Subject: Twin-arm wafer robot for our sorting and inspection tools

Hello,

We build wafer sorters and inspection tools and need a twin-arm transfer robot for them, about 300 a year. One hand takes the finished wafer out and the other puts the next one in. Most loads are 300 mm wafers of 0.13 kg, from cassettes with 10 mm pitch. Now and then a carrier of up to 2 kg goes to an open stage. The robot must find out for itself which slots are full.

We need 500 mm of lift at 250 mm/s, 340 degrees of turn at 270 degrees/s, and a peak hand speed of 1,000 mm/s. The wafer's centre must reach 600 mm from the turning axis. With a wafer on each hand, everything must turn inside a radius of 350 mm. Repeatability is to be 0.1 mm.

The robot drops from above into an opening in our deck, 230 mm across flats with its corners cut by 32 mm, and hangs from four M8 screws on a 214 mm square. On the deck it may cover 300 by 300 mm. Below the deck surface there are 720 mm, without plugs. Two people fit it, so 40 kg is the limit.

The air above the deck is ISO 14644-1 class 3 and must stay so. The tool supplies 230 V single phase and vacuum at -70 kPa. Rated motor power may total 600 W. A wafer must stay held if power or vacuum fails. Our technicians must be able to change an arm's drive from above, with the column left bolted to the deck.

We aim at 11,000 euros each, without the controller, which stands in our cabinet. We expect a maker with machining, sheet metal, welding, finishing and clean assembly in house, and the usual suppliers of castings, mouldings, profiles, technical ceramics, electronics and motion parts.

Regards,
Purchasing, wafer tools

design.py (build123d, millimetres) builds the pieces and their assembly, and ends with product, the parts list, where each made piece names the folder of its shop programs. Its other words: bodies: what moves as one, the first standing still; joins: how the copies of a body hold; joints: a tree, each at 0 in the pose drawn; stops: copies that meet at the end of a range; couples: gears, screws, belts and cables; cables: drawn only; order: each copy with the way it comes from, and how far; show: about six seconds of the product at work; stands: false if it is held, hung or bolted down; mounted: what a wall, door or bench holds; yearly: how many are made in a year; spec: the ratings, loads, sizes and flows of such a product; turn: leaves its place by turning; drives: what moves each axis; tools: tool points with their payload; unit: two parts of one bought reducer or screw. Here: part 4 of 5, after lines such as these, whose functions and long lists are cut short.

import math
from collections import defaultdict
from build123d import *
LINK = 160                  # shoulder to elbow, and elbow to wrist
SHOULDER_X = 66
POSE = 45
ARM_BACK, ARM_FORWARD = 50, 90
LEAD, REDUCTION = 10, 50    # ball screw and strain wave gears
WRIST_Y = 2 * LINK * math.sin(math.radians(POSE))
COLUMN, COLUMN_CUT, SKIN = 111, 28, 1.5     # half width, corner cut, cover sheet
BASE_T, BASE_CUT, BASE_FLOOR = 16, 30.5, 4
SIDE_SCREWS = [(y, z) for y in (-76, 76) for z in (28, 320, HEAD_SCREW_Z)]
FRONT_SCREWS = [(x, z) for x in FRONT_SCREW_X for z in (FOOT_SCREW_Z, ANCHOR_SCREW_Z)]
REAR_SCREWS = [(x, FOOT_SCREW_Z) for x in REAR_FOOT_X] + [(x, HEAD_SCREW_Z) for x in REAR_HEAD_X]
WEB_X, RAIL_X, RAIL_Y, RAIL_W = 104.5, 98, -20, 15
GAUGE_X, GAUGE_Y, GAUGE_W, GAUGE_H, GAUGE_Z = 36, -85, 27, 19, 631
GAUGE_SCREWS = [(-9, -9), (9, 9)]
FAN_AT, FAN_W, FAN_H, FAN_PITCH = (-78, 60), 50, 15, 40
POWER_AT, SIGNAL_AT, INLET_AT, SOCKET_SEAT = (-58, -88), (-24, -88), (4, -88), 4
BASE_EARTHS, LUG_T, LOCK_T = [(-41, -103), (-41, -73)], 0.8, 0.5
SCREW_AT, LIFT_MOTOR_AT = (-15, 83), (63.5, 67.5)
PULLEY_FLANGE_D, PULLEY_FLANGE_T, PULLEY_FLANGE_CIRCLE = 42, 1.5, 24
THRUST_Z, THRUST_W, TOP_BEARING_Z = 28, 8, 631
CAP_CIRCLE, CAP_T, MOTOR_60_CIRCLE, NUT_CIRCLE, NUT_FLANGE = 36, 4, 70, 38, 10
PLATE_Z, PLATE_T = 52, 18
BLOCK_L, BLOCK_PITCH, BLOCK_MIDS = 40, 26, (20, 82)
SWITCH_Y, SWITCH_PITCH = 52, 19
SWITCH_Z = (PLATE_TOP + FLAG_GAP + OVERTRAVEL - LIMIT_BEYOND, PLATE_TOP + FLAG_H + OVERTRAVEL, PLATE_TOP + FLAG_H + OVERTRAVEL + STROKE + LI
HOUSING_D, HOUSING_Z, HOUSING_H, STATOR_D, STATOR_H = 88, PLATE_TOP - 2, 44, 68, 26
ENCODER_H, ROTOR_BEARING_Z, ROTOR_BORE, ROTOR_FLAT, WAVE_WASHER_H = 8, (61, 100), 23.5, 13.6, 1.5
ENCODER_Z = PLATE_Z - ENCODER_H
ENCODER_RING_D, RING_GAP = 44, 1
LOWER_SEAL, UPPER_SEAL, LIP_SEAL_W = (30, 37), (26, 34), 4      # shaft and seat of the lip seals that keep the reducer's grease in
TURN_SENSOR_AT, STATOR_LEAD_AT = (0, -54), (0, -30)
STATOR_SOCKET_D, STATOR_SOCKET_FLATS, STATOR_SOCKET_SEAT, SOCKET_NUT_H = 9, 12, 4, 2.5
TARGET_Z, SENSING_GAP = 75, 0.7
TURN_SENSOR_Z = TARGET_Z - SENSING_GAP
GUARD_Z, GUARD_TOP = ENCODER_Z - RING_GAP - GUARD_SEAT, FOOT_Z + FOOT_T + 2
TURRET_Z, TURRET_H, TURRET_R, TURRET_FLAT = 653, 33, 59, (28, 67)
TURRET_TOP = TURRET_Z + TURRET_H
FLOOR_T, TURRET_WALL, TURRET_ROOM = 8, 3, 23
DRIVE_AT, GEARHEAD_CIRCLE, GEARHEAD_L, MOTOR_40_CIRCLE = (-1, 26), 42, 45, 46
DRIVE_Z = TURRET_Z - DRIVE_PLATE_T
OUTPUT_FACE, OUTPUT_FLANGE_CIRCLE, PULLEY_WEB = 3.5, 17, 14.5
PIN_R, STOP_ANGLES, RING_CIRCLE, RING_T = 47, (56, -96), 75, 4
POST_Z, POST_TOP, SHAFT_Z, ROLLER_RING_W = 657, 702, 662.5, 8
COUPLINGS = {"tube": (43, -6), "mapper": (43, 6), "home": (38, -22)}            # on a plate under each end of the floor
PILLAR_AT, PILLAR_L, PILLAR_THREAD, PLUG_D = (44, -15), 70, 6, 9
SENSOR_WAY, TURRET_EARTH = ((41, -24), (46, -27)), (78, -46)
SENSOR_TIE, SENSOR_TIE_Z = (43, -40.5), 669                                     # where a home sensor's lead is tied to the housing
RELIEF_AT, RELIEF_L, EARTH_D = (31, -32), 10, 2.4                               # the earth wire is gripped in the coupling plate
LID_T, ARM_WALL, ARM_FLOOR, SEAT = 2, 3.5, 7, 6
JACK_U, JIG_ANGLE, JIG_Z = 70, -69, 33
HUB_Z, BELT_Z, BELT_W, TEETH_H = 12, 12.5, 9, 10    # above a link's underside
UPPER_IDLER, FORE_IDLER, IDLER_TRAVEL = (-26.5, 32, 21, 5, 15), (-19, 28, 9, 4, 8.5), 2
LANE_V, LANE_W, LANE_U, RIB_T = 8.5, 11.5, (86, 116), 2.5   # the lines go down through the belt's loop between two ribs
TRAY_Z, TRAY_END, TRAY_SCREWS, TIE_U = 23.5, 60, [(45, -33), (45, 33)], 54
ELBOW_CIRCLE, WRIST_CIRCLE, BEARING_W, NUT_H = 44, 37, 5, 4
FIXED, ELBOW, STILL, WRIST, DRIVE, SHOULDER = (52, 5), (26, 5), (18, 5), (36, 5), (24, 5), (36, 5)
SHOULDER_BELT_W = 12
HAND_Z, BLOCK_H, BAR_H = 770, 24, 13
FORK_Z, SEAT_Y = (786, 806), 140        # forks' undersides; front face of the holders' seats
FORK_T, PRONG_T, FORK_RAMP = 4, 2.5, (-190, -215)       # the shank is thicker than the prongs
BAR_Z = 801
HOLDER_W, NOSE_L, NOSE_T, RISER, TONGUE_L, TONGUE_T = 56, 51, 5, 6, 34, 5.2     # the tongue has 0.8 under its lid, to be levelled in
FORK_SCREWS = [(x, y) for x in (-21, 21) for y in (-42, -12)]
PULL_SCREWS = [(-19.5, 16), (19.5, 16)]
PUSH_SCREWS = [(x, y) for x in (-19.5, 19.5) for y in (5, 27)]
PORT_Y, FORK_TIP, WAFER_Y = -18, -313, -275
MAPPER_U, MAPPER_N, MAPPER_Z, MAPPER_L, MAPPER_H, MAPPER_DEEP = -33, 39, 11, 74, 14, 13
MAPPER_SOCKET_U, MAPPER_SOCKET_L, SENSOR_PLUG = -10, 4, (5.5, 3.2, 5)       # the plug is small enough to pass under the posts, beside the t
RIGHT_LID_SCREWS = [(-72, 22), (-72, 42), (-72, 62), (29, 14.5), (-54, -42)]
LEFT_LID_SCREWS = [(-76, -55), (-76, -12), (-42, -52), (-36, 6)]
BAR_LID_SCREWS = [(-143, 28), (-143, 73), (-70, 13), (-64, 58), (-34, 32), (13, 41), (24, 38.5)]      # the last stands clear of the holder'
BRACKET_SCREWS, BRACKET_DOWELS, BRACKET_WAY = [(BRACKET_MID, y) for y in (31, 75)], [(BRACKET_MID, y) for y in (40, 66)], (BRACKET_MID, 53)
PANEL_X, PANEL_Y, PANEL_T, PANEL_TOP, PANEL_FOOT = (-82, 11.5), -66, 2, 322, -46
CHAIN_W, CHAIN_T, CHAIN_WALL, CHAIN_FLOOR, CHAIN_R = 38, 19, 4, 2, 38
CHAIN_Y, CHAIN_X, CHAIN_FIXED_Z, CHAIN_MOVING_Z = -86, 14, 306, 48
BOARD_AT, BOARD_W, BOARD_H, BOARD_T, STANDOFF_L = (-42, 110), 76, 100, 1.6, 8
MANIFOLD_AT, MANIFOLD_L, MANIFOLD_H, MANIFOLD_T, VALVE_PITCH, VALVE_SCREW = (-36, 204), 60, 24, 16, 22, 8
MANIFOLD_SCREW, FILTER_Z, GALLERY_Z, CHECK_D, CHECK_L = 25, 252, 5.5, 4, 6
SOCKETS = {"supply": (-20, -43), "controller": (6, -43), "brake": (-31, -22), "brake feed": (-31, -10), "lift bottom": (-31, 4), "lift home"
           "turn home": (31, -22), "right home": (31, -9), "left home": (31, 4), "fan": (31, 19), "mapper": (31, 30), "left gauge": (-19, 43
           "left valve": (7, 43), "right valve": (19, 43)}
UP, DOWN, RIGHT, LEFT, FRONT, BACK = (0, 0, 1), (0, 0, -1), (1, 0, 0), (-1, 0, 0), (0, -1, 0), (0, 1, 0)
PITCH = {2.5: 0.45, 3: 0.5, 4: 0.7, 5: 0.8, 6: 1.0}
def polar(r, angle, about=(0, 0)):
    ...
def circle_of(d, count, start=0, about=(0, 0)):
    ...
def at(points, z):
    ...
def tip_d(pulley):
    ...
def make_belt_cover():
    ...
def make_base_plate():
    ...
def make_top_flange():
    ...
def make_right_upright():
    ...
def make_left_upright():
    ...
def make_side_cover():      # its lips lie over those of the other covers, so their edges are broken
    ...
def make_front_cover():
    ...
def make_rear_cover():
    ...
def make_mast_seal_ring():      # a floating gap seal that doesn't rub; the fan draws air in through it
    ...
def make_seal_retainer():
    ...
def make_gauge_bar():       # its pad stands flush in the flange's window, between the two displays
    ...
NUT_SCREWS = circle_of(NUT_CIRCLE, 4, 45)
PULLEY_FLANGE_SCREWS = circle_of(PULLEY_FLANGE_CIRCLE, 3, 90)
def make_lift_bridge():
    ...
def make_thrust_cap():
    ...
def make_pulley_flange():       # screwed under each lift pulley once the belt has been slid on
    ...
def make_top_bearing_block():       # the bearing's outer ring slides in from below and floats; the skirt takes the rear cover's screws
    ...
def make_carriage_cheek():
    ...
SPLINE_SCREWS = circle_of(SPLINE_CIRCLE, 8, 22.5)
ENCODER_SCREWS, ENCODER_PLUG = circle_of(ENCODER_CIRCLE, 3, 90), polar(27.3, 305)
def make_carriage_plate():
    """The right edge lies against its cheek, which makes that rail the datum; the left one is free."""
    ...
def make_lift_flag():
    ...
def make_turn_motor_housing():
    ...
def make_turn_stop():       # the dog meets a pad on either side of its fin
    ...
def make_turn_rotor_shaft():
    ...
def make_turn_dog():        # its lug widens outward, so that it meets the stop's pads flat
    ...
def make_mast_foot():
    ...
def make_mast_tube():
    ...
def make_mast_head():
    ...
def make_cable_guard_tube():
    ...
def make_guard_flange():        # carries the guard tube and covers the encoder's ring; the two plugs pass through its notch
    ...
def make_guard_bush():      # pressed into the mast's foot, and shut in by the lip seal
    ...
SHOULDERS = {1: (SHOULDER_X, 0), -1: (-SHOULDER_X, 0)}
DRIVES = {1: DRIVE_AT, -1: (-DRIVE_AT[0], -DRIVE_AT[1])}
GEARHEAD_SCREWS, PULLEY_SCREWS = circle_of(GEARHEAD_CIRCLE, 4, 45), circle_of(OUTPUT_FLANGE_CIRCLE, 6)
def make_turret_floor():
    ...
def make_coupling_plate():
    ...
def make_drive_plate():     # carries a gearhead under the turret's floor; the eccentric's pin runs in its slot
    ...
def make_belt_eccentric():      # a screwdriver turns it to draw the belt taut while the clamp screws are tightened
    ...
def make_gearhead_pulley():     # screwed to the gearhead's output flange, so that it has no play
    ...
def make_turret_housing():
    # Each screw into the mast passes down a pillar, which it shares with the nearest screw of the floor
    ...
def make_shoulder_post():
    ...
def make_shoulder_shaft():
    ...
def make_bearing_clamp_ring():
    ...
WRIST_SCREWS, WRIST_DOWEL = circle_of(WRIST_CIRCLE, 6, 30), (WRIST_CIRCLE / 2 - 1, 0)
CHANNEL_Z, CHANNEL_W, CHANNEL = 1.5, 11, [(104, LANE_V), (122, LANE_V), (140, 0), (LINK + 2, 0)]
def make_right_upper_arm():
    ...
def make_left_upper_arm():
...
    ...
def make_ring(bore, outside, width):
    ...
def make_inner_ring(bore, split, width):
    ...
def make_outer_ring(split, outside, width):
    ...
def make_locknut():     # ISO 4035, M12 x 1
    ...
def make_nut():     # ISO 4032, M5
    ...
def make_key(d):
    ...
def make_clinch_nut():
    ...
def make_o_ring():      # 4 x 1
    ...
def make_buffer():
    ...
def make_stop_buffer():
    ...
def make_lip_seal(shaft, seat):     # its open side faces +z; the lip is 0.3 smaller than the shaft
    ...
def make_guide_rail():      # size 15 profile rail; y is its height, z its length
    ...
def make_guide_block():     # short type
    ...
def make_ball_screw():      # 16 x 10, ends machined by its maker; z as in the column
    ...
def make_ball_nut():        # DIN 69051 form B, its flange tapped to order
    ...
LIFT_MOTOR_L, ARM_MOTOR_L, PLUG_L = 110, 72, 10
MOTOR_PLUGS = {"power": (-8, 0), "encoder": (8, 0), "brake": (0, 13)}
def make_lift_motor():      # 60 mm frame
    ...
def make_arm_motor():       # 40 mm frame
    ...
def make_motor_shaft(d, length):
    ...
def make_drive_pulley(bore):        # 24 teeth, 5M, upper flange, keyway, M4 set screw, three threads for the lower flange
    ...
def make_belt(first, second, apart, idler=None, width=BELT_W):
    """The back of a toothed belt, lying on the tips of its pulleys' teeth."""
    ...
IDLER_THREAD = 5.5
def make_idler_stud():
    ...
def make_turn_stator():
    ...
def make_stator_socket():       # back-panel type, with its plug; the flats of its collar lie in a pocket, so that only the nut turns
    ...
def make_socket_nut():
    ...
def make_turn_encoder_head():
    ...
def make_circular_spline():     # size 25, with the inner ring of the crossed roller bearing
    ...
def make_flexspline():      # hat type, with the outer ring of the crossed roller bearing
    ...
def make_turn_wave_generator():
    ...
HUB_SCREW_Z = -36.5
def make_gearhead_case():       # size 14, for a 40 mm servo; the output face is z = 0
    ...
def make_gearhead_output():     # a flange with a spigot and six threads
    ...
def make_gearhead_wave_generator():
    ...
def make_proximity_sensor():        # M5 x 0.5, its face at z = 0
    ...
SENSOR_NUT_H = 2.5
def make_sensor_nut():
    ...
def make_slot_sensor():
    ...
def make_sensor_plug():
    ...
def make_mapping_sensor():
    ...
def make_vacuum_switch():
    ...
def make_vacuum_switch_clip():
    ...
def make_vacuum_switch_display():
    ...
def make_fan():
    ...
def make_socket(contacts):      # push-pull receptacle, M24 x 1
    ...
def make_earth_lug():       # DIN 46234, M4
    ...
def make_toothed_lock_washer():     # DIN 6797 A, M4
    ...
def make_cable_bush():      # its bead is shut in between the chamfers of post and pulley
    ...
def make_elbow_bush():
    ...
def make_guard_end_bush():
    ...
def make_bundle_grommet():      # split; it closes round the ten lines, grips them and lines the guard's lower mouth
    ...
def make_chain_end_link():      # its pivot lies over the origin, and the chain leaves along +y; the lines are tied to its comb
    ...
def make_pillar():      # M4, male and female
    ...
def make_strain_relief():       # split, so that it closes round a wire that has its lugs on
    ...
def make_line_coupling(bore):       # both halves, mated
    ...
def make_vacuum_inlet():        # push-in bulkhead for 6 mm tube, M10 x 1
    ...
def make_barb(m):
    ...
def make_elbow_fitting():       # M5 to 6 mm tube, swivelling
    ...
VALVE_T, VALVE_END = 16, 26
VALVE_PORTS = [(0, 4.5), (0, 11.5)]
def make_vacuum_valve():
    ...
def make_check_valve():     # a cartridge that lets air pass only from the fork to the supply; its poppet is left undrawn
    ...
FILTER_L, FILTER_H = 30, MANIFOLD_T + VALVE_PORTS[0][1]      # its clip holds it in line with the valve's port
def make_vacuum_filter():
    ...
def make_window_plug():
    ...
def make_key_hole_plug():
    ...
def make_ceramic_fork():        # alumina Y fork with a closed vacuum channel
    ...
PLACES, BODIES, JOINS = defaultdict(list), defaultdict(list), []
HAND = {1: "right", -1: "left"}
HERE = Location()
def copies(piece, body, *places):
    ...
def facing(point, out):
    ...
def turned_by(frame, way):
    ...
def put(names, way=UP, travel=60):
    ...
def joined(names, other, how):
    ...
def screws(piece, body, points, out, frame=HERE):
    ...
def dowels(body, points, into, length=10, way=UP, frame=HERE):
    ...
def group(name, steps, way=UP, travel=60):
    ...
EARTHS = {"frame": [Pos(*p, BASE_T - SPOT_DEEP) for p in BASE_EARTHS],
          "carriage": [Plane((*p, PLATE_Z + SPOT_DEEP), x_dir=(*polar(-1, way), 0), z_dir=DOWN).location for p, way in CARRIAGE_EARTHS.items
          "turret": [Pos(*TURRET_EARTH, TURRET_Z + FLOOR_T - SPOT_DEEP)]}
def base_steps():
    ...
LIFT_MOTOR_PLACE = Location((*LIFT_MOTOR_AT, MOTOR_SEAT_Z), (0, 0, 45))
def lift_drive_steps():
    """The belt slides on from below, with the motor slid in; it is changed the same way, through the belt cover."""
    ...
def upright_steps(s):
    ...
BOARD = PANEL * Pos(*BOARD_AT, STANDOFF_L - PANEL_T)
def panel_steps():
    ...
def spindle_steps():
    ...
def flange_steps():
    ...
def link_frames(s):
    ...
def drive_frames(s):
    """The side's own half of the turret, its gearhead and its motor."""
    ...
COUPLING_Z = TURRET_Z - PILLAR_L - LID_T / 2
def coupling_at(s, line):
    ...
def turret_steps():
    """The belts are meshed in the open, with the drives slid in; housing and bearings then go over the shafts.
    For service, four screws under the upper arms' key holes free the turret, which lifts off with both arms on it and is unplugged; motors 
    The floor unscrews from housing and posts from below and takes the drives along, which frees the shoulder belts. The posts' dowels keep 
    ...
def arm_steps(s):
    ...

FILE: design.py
def fork_steps(s):
    body, seat = f"{HAND[s]} hand", Pos(0, SEAT_Y, FORK_Z[s < 0])
    return [*group(f"{HAND[s]} fork", [
        put(copies("Fork holder", body, seat)),
        put(copies("Barb fitting", body, seat * facing((0, 0, PASSAGE_Z), BACK)), BACK, 10),
        put(copies("Port O-ring", body, seat * Pos(0, PORT_Y, -GLAND_DEEP / 2))),
        put(copies("Ceramic fork", body, seat)),
        put(copies("Fork clamp", body, seat * Pos(Z=FORK_T))),
        screws("Countersunk screw M3x10", body, [(x, y, FORK_T + clamp_head_z(y)) for x, y in FORK_SCREWS], UP, seat)]),
        screws("Cap screw M4x8", body, at(PULL_SCREWS, TONGUE_T - PULL_SEAT), UP, seat),
        screws("Set screw M3x5", body, at(PUSH_SCREWS, 5), UP, seat)]


def right_hand_steps():
    body, wrist = "right hand", link_frames(1)[2]
    mapper = wrist * MAPPER_PLANE.location
    return [*group("right wrist block", [
        put(copies("Right wrist block", body, wrist)),
        put(copies("Mapping sensor", body, mapper), turned_by(mapper, UP), 20),
        screws("Countersunk screw M3x8", body, [(u, -MAPPER_Z, n) for u, _, n in MAPPER_SCREWS], FRONT, mapper)]),
        screws("Countersunk screw M4x12", body, at(WRIST_SCREWS, WRIST_FLOOR), UP, wrist),
        put(joined(copies("Sensor plug", body, mapper), "Mapping sensor-1", "press"), turned_by(mapper, DOWN), 8),
        *fork_steps(1),
        put(copies("Right wrist lid", body, wrist * Pos(Z=BLOCK_H - LID_T))),
        screws("Countersunk screw M2.5x8", body, at(RIGHT_LID_SCREWS, BLOCK_H), UP, wrist)]


def left_hand_steps():
    body, wrist, seat, post_z = "left hand", link_frames(-1)[2], Pos(0, SEAT_Y, 0), BAR_Z - POST_H
    return [put(copies("Left wrist block", body, wrist)),
            screws("Countersunk screw M4x12", body, at(WRIST_SCREWS, WRIST_FLOOR), UP, wrist),
            put(copies("Left wrist lid", body, wrist * Pos(Z=BAR_H - LID_T))),
            screws("Countersunk screw M2.5x8", body, at(LEFT_LID_SCREWS, BAR_H), UP, wrist),
            dowels(body, at(BRACKET_DOWELS, post_z - 5), "Left wrist block-1", 30, UP, seat),
            put(copies("Bracket post", body, seat * Pos(Z=post_z))),
            put(copies("Bracket arm", body, seat * Pos(Z=BAR_Z))),
            screws("Cap screw M5x35", body, at(BRACKET_SCREWS, BAR_Z + BAR_H - LID_T - 5.5), UP, seat), *fork_steps(-1),
            put(copies("Bracket lid", body, seat * Pos(Z=BAR_Z + BAR_H - LID_T))),
            screws("Countersunk screw M2.5x8", body, at(BAR_LID_SCREWS, BAR_Z + BAR_H), UP, seat)]


def cover_steps():      # threads and the covers' faces under these screws' heads are masked for anodising, which bonds the covers to the earthed frame
    return [put(copies("Front cover", "frame", Rot(Z=-90)), FRONT), screws("Button screw M3x6", "frame", [(x, -COLUMN, z) for x, z in FRONT_SCREWS], FRONT),
            put(copies("Rear cover", "frame", Rot(Z=90)), BACK), screws("Button screw M3x6", "frame", [(x, COLUMN, z) for x, z in REAR_SCREWS], BACK),
            *[step for s in (1, -1) for step in (put(copies("Side cover", "frame", Rot(Z=90 - 90 * s)), (s, 0, 0)),
                                                 screws("Side cover screw M3x6", "frame", [(s * COLUMN, y, z) for y, z in SIDE_SCREWS], (s, 0, 0)))]]


ORDER = [*base_steps(), *lift_drive_steps(), *panel_steps(), *upright_steps(1), *upright_steps(-1), *spindle_steps(), *flange_steps(), *turret_steps(),
         *arm_steps(1), *arm_steps(-1), *right_hand_steps(), *left_hand_steps(), *cover_steps()]


# ================================================================ cables and vacuum tubes
def run(d, *corners):
    """Points and headings along straight runs through corners (body, point), each corner bent to a little over three diameters."""
    bodies, spots, through = [c[0] for c in corners], [Vector(c[1]) for c in corners], []
    ways = [(b - a).normalized() for a, b in zip(spots, spots[1:])]
    for k, (body, here) in enumerate(zip(bodies, spots)):
        before, after = ways[max(k - 1, 0)], ways[min(k, len(ways) - 1)]
        lead = 3.05 * d * math.tan(math.radians(before.get_angle(after)) / 2)
        for spot, way in ((here - before * lead, before), (here + after * lead, after)) if lead > 0.05 else ((here, after),):
            if not through or (spot - Vector(through[-1][1])).length > 0.5:
                through.append([body, [round(v, 2) for v in spot], [round(v, 3) + 0.0 for v in way]])
    return through


def on(body, *points, frame=HERE):
    return [(body, tuple((frame * Pos(*p)).position)) for p in points]


def cable(d, finish, *runs):
    return {"d": d, "finish": finish, "through": [point for corners in runs for point in run(d, *corners)]}


def twin_lead(across, corners):
    return [cable(1.3, finish, [(body, Vector(point) + Vector(across) * side) for body, point in corners]) for side, finish in ((-0.8, "red rubber"), (0.8, "black rubber"))]


def board_plug(name, *before):
    """The last corners of a lead that comes to its socket from the front."""
    x, y, z = (BOARD * Pos(*SOCKETS[name], BOARD_T)).position
    return on("frame", *before, (x, before[-1][1], z), (x, y, z))


def socket_z(name):
    return BOARD_AT[1] + SOCKETS[name][1]


def socket_pin(socket, angle, r=5.5):
    return polar(r, angle, socket)


CHAIN_ROWS = ((4.5, 4.5, 4.5, 3, 2.5, 2.5, 2.5), (5, 5, 5, 2.4, 4, 4))     # the lines' diameters from the front, inner and outer row
ROW_PITCH, ROW_LEVELS = 7, (16, 9)      # the rows leave the chain at these heights


def arch(y, r):
    return [["frame", [CHAIN_X, round(y, 2), CHAIN_FIXED_Z + r], list(RIGHT)], ["frame", [CHAIN_X + r, round(y, 2), CHAIN_FIXED_Z], list(DOWN)]]


def chain_band(side):
    y, (x, z), (dx, dz) = CHAIN_Y + side * (CHAIN_W - CHAIN_WALL) / 2, polar(CHAIN_R, 165, (CHAIN_X, CHAIN_FIXED_Z)), polar(1, 75)
    return {"d": CHAIN_WALL, "finish": "black plastic", "through": [["frame", [round(x, 2), y, round(z, 2)], [round(dx, 3), 0, round(dz, 3)]], *arch(y, CHAIN_R),
                                                                    ["carriage", [CHAIN_X + CHAIN_R, y, CHAIN_MOVING_Z + CHAIN_T / 2], list(DOWN)]]}


def chain_line(finish, row, column, below, beyond, under=None):
    """A line that lies loose in the chain, tied at both end links; none bends tighter than 7.5 diameters there."""
    sizes, width, r = CHAIN_ROWS[row], CHAIN_W - 2 * CHAIN_WALL, CHAIN_R + (row - 0.5) * ROW_PITCH
    d, gap, under = sizes[column], (width - sum(sizes)) / len(sizes), under or ROW_LEVELS[row]
    y = CHAIN_Y - width / 2 + sum(sizes[:column]) + (column + 0.5) * gap + d / 2
    rise = run(d, *below((CHAIN_X - r, y)), ("frame", (CHAIN_X - r, y, CHAIN_FIXED_Z)))
    return {"d": d, "finish": finish, "through": rise + arch(y, r) + run(d, *on("carriage", (CHAIN_X + r, y, CHAIN_MOVING_Z), (CHAIN_X + r, y, under)), *beyond(under))}


def coupled(line):
    """The two halves of a line, which end in its plug or union in the mast."""
    points = line["through"]
    k = next(k for k, (_, (_, _, z), _) in enumerate(points) if z > COUPLING_Z)
    below, above = [["turret", [*points[k][1][:2], COUPLING_Z + dz], list(UP)] for dz in (-5, 5)]
    return [{**line, "through": points[:k] + [below]}, {**line, "through": [above] + points[k:]}]


def earth_lug(body, k, lead=22):
    """A corner in front of a lug, and the wire's end in its barrel."""
    return on(body, (-lead, 0, LOCK_T + 2), (-8, 0, LOCK_T + 2), frame=EARTHS[body][k])


def plumb(corner, z):
    body, (x, y, _) = corner
    return body, (x, y, z)


def from_earth(top):
    lead, end = earth_lug("frame", 1)
    return [end, lead, plumb(lead, 45), *on("frame", (-60, -103, 75), (-60, -103, 240), (*top, 278))]


def to_carriage_earth(under):
    lead, end = earth_lug("carriage", 0)
    return [plumb(lead, under), lead, end]


def turret_earth():
    (lead, end), last, way = earth_lug("carriage", 1), earth_lug("turret", 0, 19), (SENSOR_WAY[0][0] - 0.6, SENSOR_WAY[0][1] - 1.1)
    floor = last[0][1][2]
    return [end, lead, plumb(lead, 22), *up_the_mast(polar(7.4, 0), RELIEF_AT, *on("turret", (*RELIEF_AT, COUPLING_Z + 20), (*way, 630), (*way, floor), (52, -32, floor)), *last)(22)]


def from_socket(socket, angle, lane):
    x, y = socket_pin(socket, angle)
    return lambda top: on("frame", (x, y, 30), (x, y, 38), (lane, -103, 64), (lane, -103, 245), (*top, 282))


def from_board(name, lane):
    """These leads rise side by side, tied together, clear of the chain's hanger."""
    return lambda top: board_plug(name, (*top, 280), (lane, -92, 250), (lane, -92, socket_z(name) + 15))[::-1]


def from_filter(s):
    x, y = MANIFOLD_AT[0] + VALVES[s], PANEL_Y - FILTER_H
    return lambda top: on("frame", (x, y, FILTER_Z + FILTER_L / 2 - 5), (x, y, 273), (*top, 293))


def to_carriage(x, y, z, *way):
    return lambda under: on("carriage", *at([*way, (x, y)], under), (x, y, z))


SLACK_R, SLACK_Z, SLACK_RISE = 36, 330, 8


def up_the_mast(spot, top, *rest):
    """Tied into one bundle: straight, to twist with the turn, then two turns of slack, on which the turret lifts until its plugs are in the open."""
    coil = [(*polar(SLACK_R, 60 * k, spot), SLACK_Z + SLACK_RISE * k) for k in range(12)]
    return lambda under: on("carriage", (*spot, under), (*spot, GUARD_TOP + 10)) + on("turret", (*spot, SLACK_Z - 50), *coil, (*top, 485)) + list(rest)


def motor_plug(body, name, length, frame):
    return on(body, (*MOTOR_PLUGS[name], length + PLUG_L), frame=frame)[0]


def to_arm_motor(s, angle, name):
    plug = motor_plug("turret", name, ARM_MOTOR_L, drive_frames(s)[2])
    return up_the_mast(polar(6.3, angle), plug[1][:2], plug)


def to_home_sensor(s, angle):
    """Up the outer side of its slot to the housing's nearest pillar, where it is tied, and round by the wall, clear of the shoulder belt."""
    way, shoulder, floor = polar(3.5, 220, SENSOR_WAY[0]), SHOULDERS[1], TURRET_Z + FLOOR_T + 1.5
    sensor = polar(PIN_R, 0, shoulder)
    corners = [(*COUPLINGS["home"], COUPLING_Z + 25), (*way, DRIVE_Z), *at([way, SENSOR_TIE, polar(51, -68, shoulder)], SENSOR_TIE_Z),
               *at([polar(45, -38, shoulder), sensor], floor), (*sensor, TURRET_TOP - 14 - SENSING_GAP)]
    return up_the_mast(polar(1.7, angle), coupling_at(s, "home"), *on("turret", *corners, frame=drive_frames(s)[0]))


LOOP_R, LOOP_Z = 27.5, TRAY_Z + LID_T + 2.5


def through_arm(s, spot, coupling, v, *hand):
    """Up the hollow shoulder, elbow and wrist posts, v beside the middle. The lines are laid with the elbow at mid range and tied only at the shoulder
    and at the tray's end; the elbow's 140 degrees each way go into the 400 mm between, where the slack loop on the tray opens and closes."""
    side, (upper, fore, _) = HAND[s], link_frames(s)
    low = CHANNEL_Z + 2.2
    lane = [(78, s * LANE_V + v, LOOP_Z), *[(u, s * w + v, low) for u, w in CHANNEL[1:]]]
    bight = LOOP_R - 4 - v
    loop = [(-1.5, v), (bight, v), (bight, bight), *[polar(LOOP_R - v, angle) for angle in (110, 160, 210, 260, 305)], (TIE_U, v)]
    return up_the_mast(spot, coupling, *on("turret", (*coupling, COUPLING_Z + 25), (s * 43, v, 630), (s * 43, v, 658), (s * 67.7, v, 658), (s * 67.7, v, 680)),
                       *on(f"{side} upper arm", (0, v, 8), (0, v, 30), (46, v, 30), *lane, (LINK + 2, v, 25), frame=upper),
                       *on(f"{side} forearm", (-1.5, v, 12), *[(u, s * w, LOOP_Z) for u, w in loop], *lane, (LINK + 2, v, 18), frame=fore), *hand)


def to_right_fork():
    z, (x, y) = FORK_Z[0] + PASSAGE_Z - HAND_Z, SEAT_FROM_RIGHT
    return through_arm(1, polar(6.3, 330), coupling_at(1, "tube"), -2, *on("right hand", (0, 2, -3), (0, 2, z), (x, -18, z), (x, y + 8, z), frame=link_frames(1)[2]))


def to_mapper():
    """A finished lead with a plug at each end. Its small plug is fed up from the turret through each post, or drawn in by the lead that it replaces."""
    back = [tuple(MAPPER_PLANE.from_local_coords((MAPPER_SOCKET_U, 0, -MAPPER_DEEP - n))) for n in (22, 1 + SENSOR_PLUG[2])]
    return through_arm(1, polar(1.7, 330), coupling_at(1, "mapper"), 2, *on("right hand", (1, -2, -3), (1, -2, MAPPER_Z), *back, frame=link_frames(1)[2]))


def to_left_fork():
    low, high, port, (x, y) = HAND_Z + 8.3, BAR_Z + 8, FORK_Z[1] + PASSAGE_Z, BRACKET_WAY
    wrist = (-SHOULDER_X + 2.8, WRIST_Y - SEAT_Y + 1.5)
    return through_arm(-1, polar(6.3, 150), coupling_at(-1, "tube"), 0, *on("left hand", (*wrist, HAND_Z - 6), (*wrist, low), (-SHOULDER_X - 60, y, low), (x - 3.4, y, low), (x - 3.4, y, high), *at(BAR_WAY[1:-1], high),
                                                    (0, BAR_WAY[-1][1], high), (0, 30, high), (0, 15, port), (0, 8, port), frame=Pos(0, SEAT_Y, 0)))


FRONT_LANE_Y, FRONT_LANES = -106.8, (18.6, 23.4, 27.1)


def to_lift_motor(lane, start, name):
    """Along the front cover below the chain's hanger, through the right trough and over the top of the motor."""
    x, z, plug = 81 + 4.2 * lane, FRONT_LANES[lane], motor_plug("frame", name, LIFT_MOTOR_L, LIFT_MOTOR_PLACE)
    return start + on("frame", (14 - 8 * lane, FRONT_LANE_Y, z), (x - 12, FRONT_LANE_Y, z), (x, -70, z), (x, -48, 9), (x, 20, 9), (x, 20, 180)) + [plumb(plug, 180), plug]


def from_left_trough(name, lane, *start):
    x = -80 - 3 * lane
    return on("frame", *start, (x, 22, start[-1][2]), (x, 22, 8), (x, -72, 8), (x, -72, 30), (-78 - 1.5 * lane, -92 - lane, 60)) + board_plug(name, (-78 - 1.5 * lane, -92 - lane, socket_z(name) - 12))


def gauge_lines(s):
    x, valve, lane = s * GAUGE_X, MANIFOLD_AT[0] + VALVES[s], -76 + 2.5 * s
    y, top, port = PANEL_Y - MANIFOLD_T - VALVE_PORTS[1][1], MANIFOLD_AT[1] + VALVE_END, GAUGE_Z - 7
    detour = [(lane, -100, 560), (lane, -100, port - 4), (-10, -100, port - 4), (10, GAUGE_Y, port)] if s > 0 else [(lane, GAUGE_Y, 560), (lane, GAUGE_Y, port)]
    name, socket_x = f"{HAND[s]} gauge", BOARD_AT[0] + SOCKETS[f"{HAND[s]} gauge"][0]
    coil = f"{HAND[s]} valve"
    return [cable(4, "clear", on("frame", (valve, y, top - 5), (valve, y, top + 4), (valve, -94, top + 18), (lane, -92, 280), *detour, (x - 4, GAUGE_Y, port))),
            cable(4, "clear", on("frame", (valve, PANEL_Y - FILTER_H, top - 5), (valve, PANEL_Y - FILTER_H, FILTER_Z - FILTER_L / 2 + 5))),
            cable(3.5, "grey rubber", on("frame", (x + 8, GAUGE_Y, GAUGE_Z), (x + 8, GAUGE_Y, 613), (x - 10, -104 + 2 * s, 613), (-68 + 2 * s, -104 + 2 * s, 613), (-68 + 2 * s, -104 + 2 * s, 230))
                  + board_plug(name, (socket_x, -101, socket_z(name) + 20))),
            *twin_lead(RIGHT, on("frame", (valve, -92, MANIFOLD_AT[1] - 32), (valve, -99, MANIFOLD_AT[1] - 32)) + board_plug(coil, (BOARD_AT[0] + SOCKETS[coil][0], -99, socket_z(coil) + 7)))]


def supply_lead(d, name, angle):
    x, y = socket_pin(SIGNAL_AT, angle)
    return cable(d, "grey rubber", on("frame", (x, y, 30), (x, y, 36)) + board_plug(name, (BOARD_AT[0] + SOCKETS[name][0], -94, socket_z(name) - 19)))


def lift_lead(socket, angle):
    x, y = socket_pin(socket, angle)
    return on("frame", (x, y, 30), (x, y, 58), (x + 24, FRONT_LANE_Y, 58))


def stator_lead(across):
    """Three phases and earth, from the socket round the room under the stator to its winding."""
    r, z = across - STATOR_LEAD_AT[1], HOUSING_Z + 1.5
    return cable(1.5, "orange rubber", on("carriage", (0, -r, PLATE_Z + STATOR_SOCKET_SEAT + 5), *at([polar(r, angle) for angle in range(270, 391, 20)], z), (*polar(r, 50), HOUSING_Z + 4)))


CABLES = [
    chain_band(1), chain_band(-1),
    chain_line("orange rubber", 1, 0, from_socket(POWER_AT, 0, -42), to_carriage(*STATOR_LEAD_AT, PLATE_Z - 16)),
    *[stator_lead(across) for across in (-2.4, -0.8, 0.8, 2.4)],
    chain_line("orange rubber", 1, 1, from_socket(POWER_AT, 90, -48), to_arm_motor(1, 90, "power")),
    chain_line("orange rubber", 1, 2, from_socket(POWER_AT, 180, -54), to_arm_motor(-1, 270, "power")),
    chain_line("green and yellow rubber", 1, 3, from_earth, to_carriage_earth),
    *coupled(chain_line("clear", 1, 4, from_filter(-1), to_left_fork())),
    *coupled(chain_line("clear", 1, 5, from_filter(1), to_right_fork())),
    chain_line("black rubber", 0, 0, from_socket(SIGNAL_AT, 0, -24), to_carriage(*ENCODER_PLUG, ENCODER_Z - PLUG_L)),
    chain_line("black rubber", 0, 1, from_socket(SIGNAL_AT, 60, -30), to_arm_motor(1, 30, "encoder")),
    chain_line("black rubber", 0, 2, from_socket(SIGNAL_AT, 240, -36), to_arm_motor(-1, 210, "encoder")),
    *coupled(chain_line("grey rubber", 0, 3, from_board("mapper", -7.5), to_mapper())),
    *coupled(chain_line("grey rubber", 0, 4, from_board("right home", -1.5), to_home_sensor(1, 210))),
    *coupled(chain_line("grey rubber", 0, 5, from_board("left home", -4.5), to_home_sensor(-1, 90))),
    chain_line("grey rubber", 0, 6, from_board("turn home", 1.5), to_carriage(*TURN_SENSOR_AT, TURN_SENSOR_Z - 15, (18, -58)), 22),
    cable(5, "orange rubber", to_lift_motor(0, lift_lead(POWER_AT, 270), "power")),
    cable(4.5, "black rubber", to_lift_motor(1, lift_lead(SIGNAL_AT, 300), "encoder")),
    cable(2.5, "grey rubber", to_lift_motor(2, board_plug("brake", (-60, FRONT_LANE_Y, FRONT_LANES[2]), (-73, -97, 60))[::-1], "brake")),
    *[cable(2.5, "grey rubber", from_left_trough(name, k, (9.5 - WEB_X, SWITCH_Y - 6.3, z), (9.5 - WEB_X, 38, z)))
      for k, (name, z) in enumerate(zip(("lift bottom", "lift home", "lift top"), SWITCH_Z))],
    *twin_lead((0.7, 0, 0.7), from_left_trough("fan", 3, (-89, FAN_AT[1] - FAN_W / 2, 26))),
    cable(EARTH_D, "green and yellow rubber", on("frame", (*POWER_AT, 30), (*POWER_AT, 48), (-74, -96, 48), (-74, -96, BASE_T + 2.2)) + earth_lug("frame", 0)),
    cable(EARTH_D, "green and yellow rubber", turret_earth()),
    *gauge_lines(1), *gauge_lines(-1), supply_lead(3, "supply", 180), supply_lead(3, "brake feed", 150), supply_lead(4, "controller", 120),
    cable(6, "clear", on("frame", (*INLET_AT, 20), (*INLET_AT, 40), (INLET_AT[0], PANEL_Y - GALLERY_Z, 80), (INLET_AT[0], PANEL_Y - GALLERY_Z, MANIFOLD_AT[1] - 6))),
]


def placed(name, piece):
    return [place * piece for place in PLACES[name]]


if __name__ == "__main__":
    assembly = Compound(children=[
        *placed("Base plate", make_base_plate()),  # Base plate
        *placed("Lift buffer", make_buffer()),  # Lift buffer
        *placed("Power socket", make_socket(12)),  # Power socket
        *placed("Signal socket", make_socket(24)),  # Signal socket
        *placed("Vacuum inlet", make_vacuum_inlet()),  # Vacuum inlet
        *placed("Earth lug", make_earth_lug()),  # Earth lug
        *placed("Toothed lock washer", make_toothed_lock_washer()),  # Toothed lock washer
        *placed("Fan", make_fan()),  # Fan
        *placed("Lift bridge", make_lift_bridge()),  # Lift bridge
        *placed("Thrust bearing inner ring", make_inner_ring(12, 21.2, THRUST_W)),  # Thrust bearing inner ring
        *placed("Thrust bearing outer ring", make_outer_ring(21.2, 28, THRUST_W)),  # Thrust bearing outer ring
        *placed("Thrust cap", make_thrust_cap()),  # Thrust cap
        *placed("Ball screw", make_ball_screw()),  # Ball screw
        *placed("Ball nut", make_ball_nut()),  # Ball nut
        *placed("Locknut", make_locknut()),  # Locknut
        *placed("Key 3", make_key(10)),  # Key 3
        *placed("Drive pulley", make_drive_pulley(10)),  # Drive pulley
        *placed("Lift motor", make_lift_motor()),  # Lift motor
        *placed("Lift motor shaft", make_motor_shaft(14, 30)),  # Lift motor shaft
        *placed("Nut M5", make_nut()),  # Nut M5
        *placed("Key 5", make_key(14)),  # Key 5
        *placed("Lift motor pulley", make_drive_pulley(14)),  # Lift motor pulley
        *placed("Lift belt", make_belt(DRIVE, DRIVE, math.dist(SCREW_AT, LIFT_MOTOR_AT))),  # Lift belt
        *placed("Pulley flange", make_pulley_flange()),  # Pulley flange
        *placed("Belt cover", make_belt_cover()),  # Belt cover
        *placed("Service panel", make_service_panel()),  # Service panel
        *placed("Clinch nut", make_clinch_nut()),  # Clinch nut
        *placed("Standoff", make_ring(3, 4.2, STANDOFF_L)),  # Standoff
        *placed("Interface board", make_interface_board()),  # Interface board
        *placed("Vacuum manifold", make_vacuum_manifold()),  # Vacuum manifold
        *placed("Elbow fitting", make_elbow_fitting()),  # Elbow fitting
        *placed("Port O-ring", make_o_ring()),  # Port O-ring
        *placed("Vacuum valve", make_vacuum_valve()),  # Vacuum valve
        *placed("Check valve", make_check_valve()),  # Check valve
        *placed("Vacuum filter", make_vacuum_filter()),  # Vacuum filter
        *placed("Cable anchor", make_cable_anchor()),  # Cable anchor
        *placed("Chain end link", make_chain_end_link()),  # Chain end link
        *placed("Chain hanger", make_chain_hanger()),  # Chain hanger
        *placed("Right upright", make_right_upright()),  # Right upright
        *placed("Guide rail", make_guide_rail()),  # Guide rail
        *placed("Guide block", make_guide_block()),  # Guide block
        *placed("Carriage cheek", make_carriage_cheek()),  # Carriage cheek
        *placed("Left upright", make_left_upright()),  # Left upright
        *placed("Lift switch", make_slot_sensor()),  # Lift switch
        *placed("Mast tube", make_mast_tube()),  # Mast tube
        *placed("Mast foot", make_mast_foot()),  # Mast foot
        *placed("Mast head", make_mast_head()),  # Mast head
        *placed("Cable guard tube", make_cable_guard_tube()),  # Cable guard tube
        *placed("Guard flange", make_guard_flange()),  # Guard flange
        *placed("Guard bush", make_guard_bush()),  # Guard bush

        *placed("Guard end bush", make_guard_end_bush()),  # Guard end bush
        *placed("Bundle grommet", make_bundle_grommet()),  # Bundle grommet
        *placed("Upper lip seal", make_lip_seal(*UPPER_SEAL)),  # Upper lip seal
        *placed("Turn circular spline", make_circular_spline()),  # Turn circular spline
        *placed("Turn flexspline", make_flexspline()),  # Turn flexspline
        *placed("Turn wave generator", make_turn_wave_generator()),  # Turn wave generator
        *placed("Turn dog", make_turn_dog()),  # Turn dog
        *placed("Turn motor housing", make_turn_motor_housing()),  # Turn motor housing
        *placed("Wave washer", make_ring(35.5, 41.5, WAVE_WASHER_H)),  # Wave washer
        *placed("Rotor bearing inner ring", make_inner_ring(30, 35, 7)),  # Rotor bearing inner ring
        *placed("Rotor bearing outer ring", make_outer_ring(35, 42, 7)),  # Rotor bearing outer ring
        *placed("Turn stator", make_turn_stator()),  # Turn stator
        *placed("Lower lip seal", make_lip_seal(*LOWER_SEAL)),  # Lower lip seal
        *placed("Turn stop", make_turn_stop()),  # Turn stop
        *placed("Turn stop buffer", make_stop_buffer()),  # Turn stop buffer
        *placed("Turn rotor shaft", make_turn_rotor_shaft()),  # Turn rotor shaft
        *placed("Turn rotor", make_ring(32.04, 40, 16)),  # Turn rotor
        *placed("Carriage plate", make_carriage_plate()),  # Carriage plate
        *placed("Stator socket", make_stator_socket()),  # Stator socket
        *placed("Socket nut", make_socket_nut()),  # Socket nut
        *placed("Turn encoder head", make_turn_encoder_head()),  # Turn encoder head
        *placed("Turn encoder ring", make_ring(29, ENCODER_RING_D, ENCODER_H)),  # Turn encoder ring
        *placed("Home sensor", make_proximity_sensor()),  # Home sensor
        *placed("Sensor nut", make_sensor_nut()),  # Sensor nut
        *placed("Lift flag", make_lift_flag()),  # Lift flag
        *placed("Top bearing inner ring", make_inner_ring(10, 13.8, 6)),  # Top bearing inner ring
        *placed("Top bearing outer ring", make_outer_ring(13.8, 22, 6)),  # Top bearing outer ring
        *placed("Top flange", make_top_flange()),  # Top flange
        *placed("Mast seal ring", make_mast_seal_ring()),  # Mast seal ring
        *placed("Seal retainer", make_seal_retainer()),  # Seal retainer
        *placed("Top bearing block", make_top_bearing_block()),  # Top bearing block
        *placed("Gauge bar", make_gauge_bar()),  # Gauge bar
        *placed("Vacuum switch", make_vacuum_switch()),  # Vacuum switch
        *placed("Vacuum switch display", make_vacuum_switch_display()),  # Vacuum switch display
        *placed("Vacuum switch clip", make_vacuum_switch_clip()),  # Vacuum switch clip
        *placed("Tube union", make_line_coupling(4)),  # Tube union
        *placed("Line plug", make_line_coupling(3)),  # Line plug
        *placed("Strain relief clamp", make_strain_relief()),  # Strain relief clamp
        *placed("Pillar", make_pillar()),  # Pillar
        *placed("Coupling plate", make_coupling_plate()),  # Coupling plate
        *placed("Turret floor", make_turret_floor()),  # Turret floor
        *placed("Turret housing", make_turret_housing()),  # Turret housing
        *placed("Gearhead wave generator", make_gearhead_wave_generator()),  # Gearhead wave generator
        *placed("Arm motor shaft", make_motor_shaft(8, 25)),  # Arm motor shaft
        *placed("Shoulder post", make_shoulder_post()),  # Shoulder post
        *placed("Gearhead case", make_gearhead_case()),  # Gearhead case
        *placed("Gearhead output", make_gearhead_output()),  # Gearhead output
        *placed("Arm motor", make_arm_motor()),  # Arm motor
        *placed("Drive plate", make_drive_plate()),  # Drive plate
        *placed("Belt eccentric", make_belt_eccentric()),  # Belt eccentric
        *placed("Gearhead pulley", make_gearhead_pulley()),  # Gearhead pulley
        *placed("Shoulder shaft", make_shoulder_shaft()),  # Shoulder shaft
        *placed("Shoulder bearing inner ring", make_inner_ring(50, 57.5, ROLLER_RING_W)),  # Shoulder bearing inner ring
        *placed("Shoulder bearing outer ring", make_outer_ring(57.5, 66, ROLLER_RING_W)),  # Shoulder bearing outer ring
        *placed("Bearing clamp ring", make_bearing_clamp_ring()),  # Bearing clamp ring
        *placed("Shoulder belt", make_belt(DRIVE, SHOULDER, math.dist(DRIVE_AT, SHOULDERS[1]), width=SHOULDER_BELT_W)),  # Shoulder belt
        *placed("Idler slider", make_idler_slider()),  # Idler slider
        *placed("Idler stud", make_idler_stud()),  # Idler stud
        *placed("Idler roller", make_ring(7.1, FORE_IDLER[1], BELT_W)),  # Idler roller
        *placed("Long idler slider", make_long_idler_slider()),  # Long idler slider
        *placed("Large idler stud", make_idler_stud()),  # Large idler stud
        *placed("Large idler roller", make_ring(7.1, UPPER_IDLER[1], BELT_W)),  # Large idler roller
        *placed("Right upper arm", make_right_upper_arm()),  # Right upper arm
        *placed("Key hole plug", make_key_hole_plug()),  # Key hole plug
        *placed("Elbow post", make_elbow_post()),  # Elbow post
        *placed("Cable bush", make_cable_bush()),  # Cable bush
        *placed("Fixed pulley", make_fixed_pulley()),  # Fixed pulley
        *placed("Upper arm belt", make_belt(FIXED, ELBOW, LINK, UPPER_IDLER)),  # Upper arm belt
        *placed("Elbow hub", make_elbow_hub()),  # Elbow hub
        *placed("Arm bearing inner ring", make_inner_ring(17, 19.9, BEARING_W)),  # Arm bearing inner ring
        *placed("Arm bearing outer ring", make_outer_ring(19.9, 26, BEARING_W)),  # Arm bearing outer ring
        *placed("Elbow spacer", make_elbow_spacer()),  # Elbow spacer
        *placed("Bearing nut", make_bearing_nut()),  # Bearing nut
        *placed("Elbow pulley", make_elbow_pulley()),  # Elbow pulley
        *placed("Upper arm lid", make_upper_arm_lid()),  # Upper arm lid
        *placed("Elbow lid", make_elbow_lid()),  # Elbow lid
        *placed("Elbow bush", make_elbow_bush()),  # Elbow bush
        *placed("Right forearm", make_right_forearm()),  # Right forearm
        *placed("Window plug", make_window_plug()),  # Window plug
        *placed("Wrist post", make_wrist_post()),  # Wrist post
        *placed("Forearm belt", make_belt(STILL, WRIST, LINK, FORE_IDLER)),  # Forearm belt
        *placed("Wrist hub", make_wrist_hub()),  # Wrist hub
        *placed("Wrist spacer", make_wrist_spacer()),  # Wrist spacer
        *placed("Line tray", make_line_tray()),  # Line tray
        *placed("Forearm lid", make_forearm_lid()),  # Forearm lid
        *placed("Left upper arm", make_left_upper_arm()),  # Left upper arm
        *placed("Left forearm", make_left_forearm()),  # Left forearm
        *placed("Right wrist block", make_right_wrist_block()),  # Right wrist block
        *placed("Mapping sensor", make_mapping_sensor()),  # Mapping sensor
        *placed("Sensor plug", make_sensor_plug()),  # Sensor plug
        *placed("Fork holder", make_fork_holder()),  # Fork holder
        *placed("Barb fitting", make_barb(3)),  # Barb fitting
        *placed("Ceramic fork", make_ceramic_fork()),  # Ceramic fork
        *placed("Fork clamp", make_fork_clamp()),  # Fork clamp
        *placed("Right wrist lid", make_right_wrist_lid()),  # Right wrist lid
        *placed("Left wrist block", make_left_wrist_block()),  # Left wrist block
        *placed("Left wrist lid", make_left_wrist_lid()),  # Left wrist lid
        *placed("Bracket post", make_bracket_post()),  # Bracket post
        *placed("Bracket arm", make_bracket_arm()),  # Bracket arm
        *placed("Bracket lid", make_bracket_lid()),  # Bracket lid
        *placed("Front cover", make_front_cover()),  # Front cover
        *placed("Rear cover", make_rear_cover()),  # Rear cover
        *placed("Side cover", make_side_cover()),  # Side cover
        *placed("Button screw M3x6", make_button_screw(3, 6)),  # Button screw M3x6
        *placed("Button screw M3x8", make_button_screw(3, 8)),  # Button screw M3x8
        *placed("Cap screw M3x8", make_cap_screw(3, 8)),  # Cap screw M3x8
        *placed("Cap screw M3x10", make_cap_screw(3, 10)),  # Cap screw M3x10
        *placed("Cap screw M3x16", make_cap_screw(3, 16)),  # Cap screw M3x16
        *placed("Cap screw M3x20", make_cap_screw(3, 20)),  # Cap screw M3x20
        *placed("Cap screw M4x8", make_cap_screw(4, 8)),  # Cap screw M4x8
        *placed("Cap screw M4x12", make_cap_screw(4, 12)),  # Cap screw M4x12
        *placed("Cap screw M4x16", make_cap_screw(4, 16)),  # Cap screw M4x16
        *placed("Cap screw M4x20", make_cap_screw(4, 20)),  # Cap screw M4x20
        *placed("Cap screw M4x30", make_cap_screw(4, 30)),  # Cap screw M4x30
        *placed("Cap screw M4x35", make_cap_screw(4, 35)),  # Cap screw M4x35
        *placed("Cap screw M4x65", make_cap_screw(4, 65)),  # Cap screw M4x65
        *placed("Cap screw M5x12", make_cap_screw(5, 12)),  # Cap screw M5x12
        *placed("Cap screw M5x16", make_cap_screw(5, 16)),  # Cap screw M5x16
        *placed("Cap screw M5x20", make_cap_screw(5, 20)),  # Cap screw M5x20
        *placed("Cap screw M5x30", make_cap_screw(5, 30)),  # Cap screw M5x30
        *placed("Cap screw M5x35", make_cap_screw(5, 35)),  # Cap screw M5x35
        *placed("Countersunk screw M2.5x8", make_countersunk_screw(2.5, 8)),  # Countersunk screw M2.5x8
        *placed("Countersunk screw M3x8", make_countersunk_screw(3, 8)),  # Countersunk screw M3x8
        *placed("Countersunk screw M3x10", make_countersunk_screw(3, 10)),  # Countersunk screw M3x10
        *placed("Countersunk screw M4x8", make_countersunk_screw(4, 8)),  # Countersunk screw M4x8
        *placed("Countersunk screw M4x10", make_countersunk_screw(4, 10)),  # Countersunk screw M4x10
        *placed("Countersunk screw M4x12", make_countersunk_screw(4, 12)),  # Countersunk screw M4x12
        *placed("Countersunk screw M4x16", make_countersunk_screw(4, 16)),  # Countersunk screw M4x16
        *placed("Dowel 3x10", make_dowel(3, 10)),  # Dowel 3x10
        *placed("Dowel 4x8", make_dowel(4, 8)),  # Dowel 4x8
        *placed("Dowel 4x10", make_dowel(4, 10)),  # Dowel 4x10
        *placed("Dowel 4x30", make_dowel(4, 30)),  # Dowel 4x30
        *placed("Set screw M3x5", make_set_screw(3, 5)),  # Set screw M3x5
        *placed("Set screw M4x6", make_set_screw(4, 6)),  # Set screw M4x6
        *placed("Set screw M4x8", make_set_screw(4, 8)),  # Set screw M4x8
        *placed("Set screw M4x10", make_set_screw(4, 10)),  # Set screw M4x10
        *placed("Set screw M5x12", make_set_screw(5, 12)),  # Set screw M5x12
        *placed("Side cover screw M3x6", make_button_screw(3, 6)),  # Side cover screw M3x6
    ])

ALUMINIUM, STRONG, SHEET, STAINLESS = "aluminium 6061-T6", "aluminium 7075-T6", "aluminium 5052-H32", "stainless steel 303"


def made(material, *names, finish="aluminium", **more):
    return {name: {"folder": name.lower().replace(" ", "_"), "material": material, "finish": finish, **more} for name in names}


def unit(name, finish, grams, material="steel", **more):
    return {"bought": name, "finish": finish, "material": material, "grams": grams, **more}


def thread(male, d, start, end, pitch=None):
    return {"male": male, "d": d, "pitch": pitch or PITCH[d], "from": list(start), "to": list(end)}


def tapped_in(points, out, m, depth):
    return [thread(False, m, p, [a - depth * b for a, b in zip(p, out)]) for p in points]


def standard_screws():
    norms = {"Cap screw": "ISO4762", "Countersunk screw": "ISO10642", "Button screw": "ISO7380", "Side cover screw": "ISO7380", "Set screw": "ISO4026", "Dowel": "ISO2338"}
    sizes = [(name, *name.rsplit(" ", 1)) for name in PLACES if " " in name]
    return {name: {"bought": f"{norms[kind]} {size}", "finish": "blackened steel" if kind in ("Side cover screw", "Set screw") else "stainless steel"}
            for name, kind, size in sizes if kind in norms}


def rings(kind, name, inner, outer):
    return {f"{kind} inner ring": unit(name, "steel", inner), f"{kind} outer ring": unit(name, "steel", outer)}


def hinge(name, on_body, moves, place, axis=UP, **more):
    return {"name": name, "type": "hinge", "on": on_body, "moves": moves, "at": [round(v, 3) for v in place], "axis": list(axis), **more}


def arm_joints(s):
    side, (upper, fore, hand), axis = HAND[s], link_frames(s), (0, 0, -s)
    back, forward = POSE - ARM_BACK, POSE + ARM_FORWARD
    return [hinge(f"{side} shoulder", "turret", f"{side} upper arm", upper.position, axis, range=[back, forward]),
            hinge(f"{side} elbow", f"{side} upper arm", f"{side} forearm", fore.position, axis, range=[-2 * forward, -2 * back]),
            hinge(f"{side} wrist", f"{side} forearm", f"{side} hand", hand.position, axis, range=[back, forward]),
            hinge(f"{side} gearhead", "turret", f"{side} gearhead output", (*DRIVES[s], DRIVE_Z), axis),
            hinge(f"{side} motor", "turret", f"{side} motor shaft", (*DRIVES[s], DRIVE_Z - GEARHEAD_L), axis),
            *[hinge(f"{link} idler", link, f"{link} idler", (frame * Pos(JACK_U, s * v, BELT_Z)).position, axis)
              for link, frame, v in ((f"{side} upper arm", upper, UPPER_IDLER[0]), (f"{side} forearm", fore, FORE_IDLER[0]))]]


def arm_couples(s):
    side, n = HAND[s], 1 if s > 0 else 2
    return [{"follows": f"{side} gearhead", "drive": f"{side} shoulder", "ratio": SHOULDER[0] / DRIVE[0], "between": [f"Gearhead pulley-{n}", f"Shoulder shaft-{n}"], "belt": f"Shoulder belt-{n}"},
            {"follows": f"{side} motor", "drive": f"{side} gearhead", "ratio": -REDUCTION, "between": [f"Gearhead wave generator-{n}", f"Gearhead output-{n}"], "unit": True},
            # Each link is the carrier of an epicyclic belt stage: its first pulley stands still on the body before it.
            {"follows": f"{side} elbow", "drive": f"{side} shoulder", "ratio": -FIXED[0] / ELBOW[0], "between": [f"Elbow hub-{n}", f"Fixed pulley-{n}"], "belt": f"Upper arm belt-{n}"},
            {"follows": f"{side} wrist", "drive": f"{side} elbow", "ratio": -STILL[0] / WRIST[0], "between": [f"Wrist hub-{n}", f"Elbow pulley-{n}"], "belt": f"Forearm belt-{n}"}]


LIFT_MOTOR = "AC servo motor 200 W, 0.64 N m, 3000 rpm, with 24 V brake 1.3 N m, absolute encoder and keyed plugs"
ARM_MOTOR = "AC servo motor 100 W, 0.32 N m, 3000 rpm, with absolute encoder and keyed plugs"
TURN_MOTOR = "frameless servo motor 68 x 26, 200 W, 0.64 N m"
TURN_ENCODER = "hollow shaft absolute encoder 64 x 29, 5 V, with keyed plug"
TURN_REDUCER = "strain wave reducer size 25, 50:1, with crossed roller bearing"
GEARHEAD = "strain wave gearbox size 14, 50:1, with output flange"
BALL_SCREW = "ball screw 16 x 10 with flanged nut"
GUIDE = "profile rail guide size 15, 620 long, with two short blocks"
IDLER, LARGE_IDLER = [f"ball bearing belt idler {d} x 9 on an M5 stud" for _, d, *_ in (FORE_IDLER, UPPER_IDLER)]
GAUGE = "digital vacuum switch 24 V 1 W, -100 kPa, with display"
NUT_THREAD = 5.5
FLANGE_THREADS = tapped_in(at(PULLEY_FLANGE_SCREWS, PULLEY_FLANGE_T), DOWN, 3, 8)

product = {
    "name": "Twin-arm wafer transfer SCARA robot",
    "yearly": 300,
    "pieces": {
        **made(ALUMINIUM, "Base plate", "Top flange", "Gauge bar", "Lift bridge", "Thrust cap", "Top bearing block", "Carriage cheek", "Carriage plate", "Turn motor housing",
               "Cable guard tube", "Guard flange", "Turret floor", "Turret housing", "Bearing clamp ring", "Right upper arm", "Left upper arm", "Right forearm", "Left forearm", "Idler slider",
               "Long idler slider", "Drive plate", "Right wrist block", "Left wrist block", "Cable anchor", "Chain hanger", "Vacuum manifold"),
        **made("aluminium 6063-T6", "Right upright", "Left upright"),
        # Hard anodising is masked off the bores, journals and pilots, which keep their turned sizes.
        **made(STRONG, "Gearhead pulley", "Shoulder shaft", "Fixed pulley", "Elbow hub", "Wrist hub", "Elbow pulley", "Bracket post", "Bracket arm", "Fork holder", "Fork clamp"),
        **made(SHEET, "Side cover", "Front cover", "Rear cover", "Belt cover", "Seal retainer", "Lift flag", "Service panel", "Upper arm lid", "Elbow lid", "Line tray", "Forearm lid",
               "Right wrist lid", "Left wrist lid", "Bracket lid", "Coupling plate", "Pulley flange"),
        **made(STAINLESS, "Turn rotor shaft", "Belt eccentric", "Shoulder post", "Elbow spacer", "Wrist spacer", finish="stainless steel"),
        **made(STAINLESS, "Elbow post", finish="stainless steel", threads=[thread(True, 17, (0, 0, ELBOW_NUT_Z + NUT_H), (0, 0, ELBOW_NUT_Z + NUT_H - NUT_THREAD), 1)]),
        **made(STAINLESS, "Wrist post", finish="stainless steel", threads=[thread(True, 17, (0, 0, WRIST_POST_H), (0, 0, WRIST_POST_H - NUT_THREAD), 1)]),
        **made("alloy steel 42CrMo4", "Turn dog", "Turn stop", finish="nickel"),
        **made("brass C360", "Bearing nut", finish="nickel", threads=[thread(False, 17, (0, 0, 0), (0, 0, NUT_H), 1)]),
        **made("stainless steel 304", "Mast tube", "Mast foot", "Mast head", finish="stainless steel"),
        **made("acetal (POM)", "Mast seal ring", "Guard bush", finish="black plastic"),
        **made("FR4", "Interface board", finish="green plastic"),
        **standard_screws(),
        "Cap screw M3x10": {"bought": "ISO4762 M3x10", "finish": "blackened steel", "material": "alloy steel 42CrMo4"},       # class 12.9, 2 N m, on the fixed pulleys
        "Locknut": {"bought": "ISO4035 M12x1"}, "Clinch nut": {"bought": "CLINCH M3"}, "Standoff": {"bought": "STANDOFF M3x8"},
        "Nut M5": {"bought": "ISO4032 M5"},
        "Key 3": unit("parallel key DIN 6885 A 3 x 3 x 10", "steel", 0.66), "Key 5": unit("parallel key DIN 6885 A 5 x 5 x 10", "steel", 1.75),
        "Wave washer": unit("bearing preload wave washer 35.5 x 41.5, 3 free, 1.5 fitted, 100 N", "steel", 1.5, "spring steel"),
        "Port O-ring": {"bought": "ORING 4x1", "material": "rubber FKM"},
        "Arm bearing inner ring": {"bought": "BEARING 6803"}, "Arm bearing outer ring": {"bought": "BEARING 6803"},
        "Top bearing inner ring": {"bought": "BEARING 6900"}, "Top bearing outer ring": {"bought": "BEARING 6900"},
        **rings("Thrust bearing", "angular contact ball bearing 7001, 12 x 28 x 8", 9, 12),
        **rings("Rotor bearing", "ball bearing 6806, 30 x 42 x 7", 10, 15),
        **rings("Shoulder bearing", "crossed roller bearing RA5008, 50 x 66 x 8", 35, 45),
        "Guide rail": unit(GUIDE, "steel", 780),
        "Guide block": unit(GUIDE, "steel", 90, threads=tapped_in([(i * BLOCK_PITCH / 2, 24, 0) for i in (-1, 1)], BACK, 4, 6)),
        "Ball screw": unit(BALL_SCREW, "steel", 900, threads=[thread(True, 12, (0, 0, 21), (0, 0, THRUST_Z + 1.5), 1)]),
        "Ball nut": unit(BALL_SCREW, "steel", 220, threads=tapped_in(at(NUT_SCREWS, NUT_FLANGE), UP, 5, NUT_FLANGE)),
        "Lift motor": unit(LIFT_MOTOR, "black paint", 1280), "Lift motor shaft": unit(LIFT_MOTOR, "steel", 72),
        "Arm motor": unit(ARM_MOTOR, "black paint", 400), "Arm motor shaft": unit(ARM_MOTOR, "steel", 20),
        "Turn stator": unit(TURN_MOTOR, "copper", 330), "Turn rotor": unit(TURN_MOTOR, "steel", 55),
        "Turn encoder head": unit(TURN_ENCODER, "black plastic", 35, "plastic"), "Turn encoder ring": unit(TURN_ENCODER, "steel", 45),
        "Turn circular spline": unit(TURN_REDUCER, "steel", 420, threads=tapped_in(at(SPLINE_SCREWS, 0), DOWN, 4, 10)),
        "Turn flexspline": unit(TURN_REDUCER, "steel", 440), "Turn wave generator": unit(TURN_REDUCER, "steel", 130),
        "Gearhead case": unit(GEARHEAD, "steel", 230, threads=tapped_in(at(GEARHEAD_SCREWS, 0), UP, 4, 9.5) + tapped_in(at(circle_of(MOTOR_40_CIRCLE, 2, 135), -GEARHEAD_L), DOWN, 4, 7.5)),
        "Gearhead output": unit(GEARHEAD, "steel", 70, threads=tapped_in(at(PULLEY_SCREWS, OUTPUT_FACE), UP, 3, 7)),
        "Gearhead wave generator": unit(GEARHEAD, "steel", 60, threads=tapped_in([(8, 0, HUB_SCREW_Z)], RIGHT, 3, 4)),
        "Drive pulley": unit("timing pulley 5M, 24 teeth, one flange, bore 10 with keyway", "aluminium", 38, "aluminium", threads=tapped_in([(tip_d(DRIVE) / 2 - 2.2, 0, 7)], RIGHT, 4, 11.3) + FLANGE_THREADS),
        "Lift motor pulley": unit("timing pulley 5M, 24 teeth, one flange, bore 14 with keyway", "aluminium", 35, "aluminium", threads=tapped_in([(tip_d(DRIVE) / 2 - 2.2, 0, 7)], RIGHT, 4, 9.3) + FLANGE_THREADS),
        # These belts bear a working pull of 400 N (9 wide) and 530 N (12 wide). The shoulder's peak of 14 N m pulls 490 N in the
        # shoulder belt and 340 N in the upper arm belt; the forearm belt only keeps the hand straight. Their teeth are left undrawn
        **{name: unit(f"high-power timing belt HTD {size}", "black rubber", 10, "rubber")
           for name, size in (("Lift belt", "280-5M-9"), ("Shoulder belt", "295-5M-12"), ("Upper arm belt", "525-5M-9"), ("Forearm belt", "460-5M-9"))},
        **{stud: unit(name, "steel", 5, threads=[thread(True, 5, (0, 0, 0), (0, 0, -IDLER_THREAD))]) for stud, name in (("Idler stud", IDLER), ("Large idler stud", LARGE_IDLER))},
        "Idler roller": unit(IDLER, "aluminium", 12, "aluminium"), "Large idler roller": unit(LARGE_IDLER, "aluminium", 22, "aluminium"),
        # Two buffers take an overrun at full speed and peak force in 2.1 mm; the carriage has 2.5 mm before metal meets.
        "Lift buffer": unit("urethane buffer 12 x 10, 95 Shore A", "black rubber", 1.4, "TPU"),
        "Turn stop buffer": unit("urethane pad 14 x 9.5 x 2.5, 95 Shore A", "black rubber", 0.4, "TPU"),
        **{piece: unit(f"rotary shaft lip seal {shaft} x {seat} x {LIP_SEAL_W}", "black rubber", 2, "rubber FKM") for piece, (shaft, seat) in (("Lower lip seal", LOWER_SEAL), ("Upper lip seal", UPPER_SEAL))},
        "Lift switch": unit("slot type photoelectric sensor 24 V 15 mA", "black plastic", 3, "plastic"),
        "Home sensor": unit("inductive proximity sensor M5, range 1.5 mm, 24 V 10 mA", "stainless steel", 2, threads=[thread(True, 5, (0, 0, 0), (0, 0, -15), 0.5)]),
        "Sensor nut": unit("thin lock nut M5 x 0.5", "nickel", 0.5, "brass", threads=[thread(False, 5, (0, 0, 0), (0, 0, SENSOR_NUT_H), 0.5)]),
        "Pillar": unit("hexagon spacer M4 x 70, male and female", "nickel", 22, threads=[thread(True, 4, (0, 0, 0), (0, 0, PILLAR_THREAD)), *tapped_in([(0, 0, -PILLAR_L)], DOWN, 4, 10)]),
        "Mapping sensor": unit("reflective wafer mapping sensor 24 V 1 W, with keyed socket", "black plastic", 25, "plastic", threads=tapped_in(MAPPER_SCREWS, FRONT, 3, 6)),
        "Vacuum switch": unit(GAUGE, "white plastic", 25, "plastic", threads=tapped_in(at(GAUGE_SCREWS, 0), DOWN, 3, 6)),
        "Vacuum switch display": unit(GAUGE, "black plastic", 1, "glass"), "Vacuum switch clip": unit(GAUGE, "white plastic", 0.3, "plastic"),
        "Fan": unit("fan 50 x 15, 24 V 2 W", "black plastic", 28, "plastic"),
        "Power socket": unit("push-pull socket M24, 18 contacts, 250 V 8 A", "chrome", 55, "brass", threads=[thread(True, 24, (0, 0, 0), (0, 0, 20), 1)]),
        "Signal socket": unit("push-pull socket M24, 36 contacts, 50 V 3 A", "chrome", 55, "brass", threads=[thread(True, 24, (0, 0, 0), (0, 0, 20), 1)]),
        "Earth lug": unit("ring terminal M4, 1.5 mm2, for the earth wire", "nickel", 0.7, "copper"),
        "Toothed lock washer": unit("toothed lock washer DIN 6797 A, M4", "stainless steel", 0.12),
        "Cable bush": unit("nylon cable bush for a 12 mm hole", "white plastic", 0.23, "PA6"),
        "Elbow bush": unit("nylon cable bush for an 11 mm hole", "white plastic", 0.3, "PA6"),
        "Chain end link": unit("energy chain 15 x 30 inside, R 38, 19 links of 20, with two end links", "black plastic", 6, "PA6"),
        "Stator socket": unit("keyed push-pull back-panel socket M9 with its plug, 4 contacts, 250 V 7 A", "chrome", 12, "brass", threads=[thread(True, STATOR_SOCKET_D, (0, 0, -5), (0, 0, 2), 0.5)]),
        "Socket nut": unit("panel nut M9 x 0.5", "nickel", 0.8, "brass", threads=[thread(False, STATOR_SOCKET_D, (0, 0, 0), (0, 0, SOCKET_NUT_H), 0.5)]),
        "Guard end bush": unit("nylon cable bush for a 20 mm bore", "white plastic", 0.6, "PA6"),
        "Bundle grommet": unit("split cable grommet for a 20 mm bore", "black rubber", 1.8, "rubber"),
        "Strain relief clamp": unit("split nylon strain relief bush for a 9 mm hole", "black plastic", 0.8, "PA6"),
        "Line plug": unit("keyed panel socket with its plug, 3 contacts, 50 V 2 A", "black plastic", 3, "plastic"),
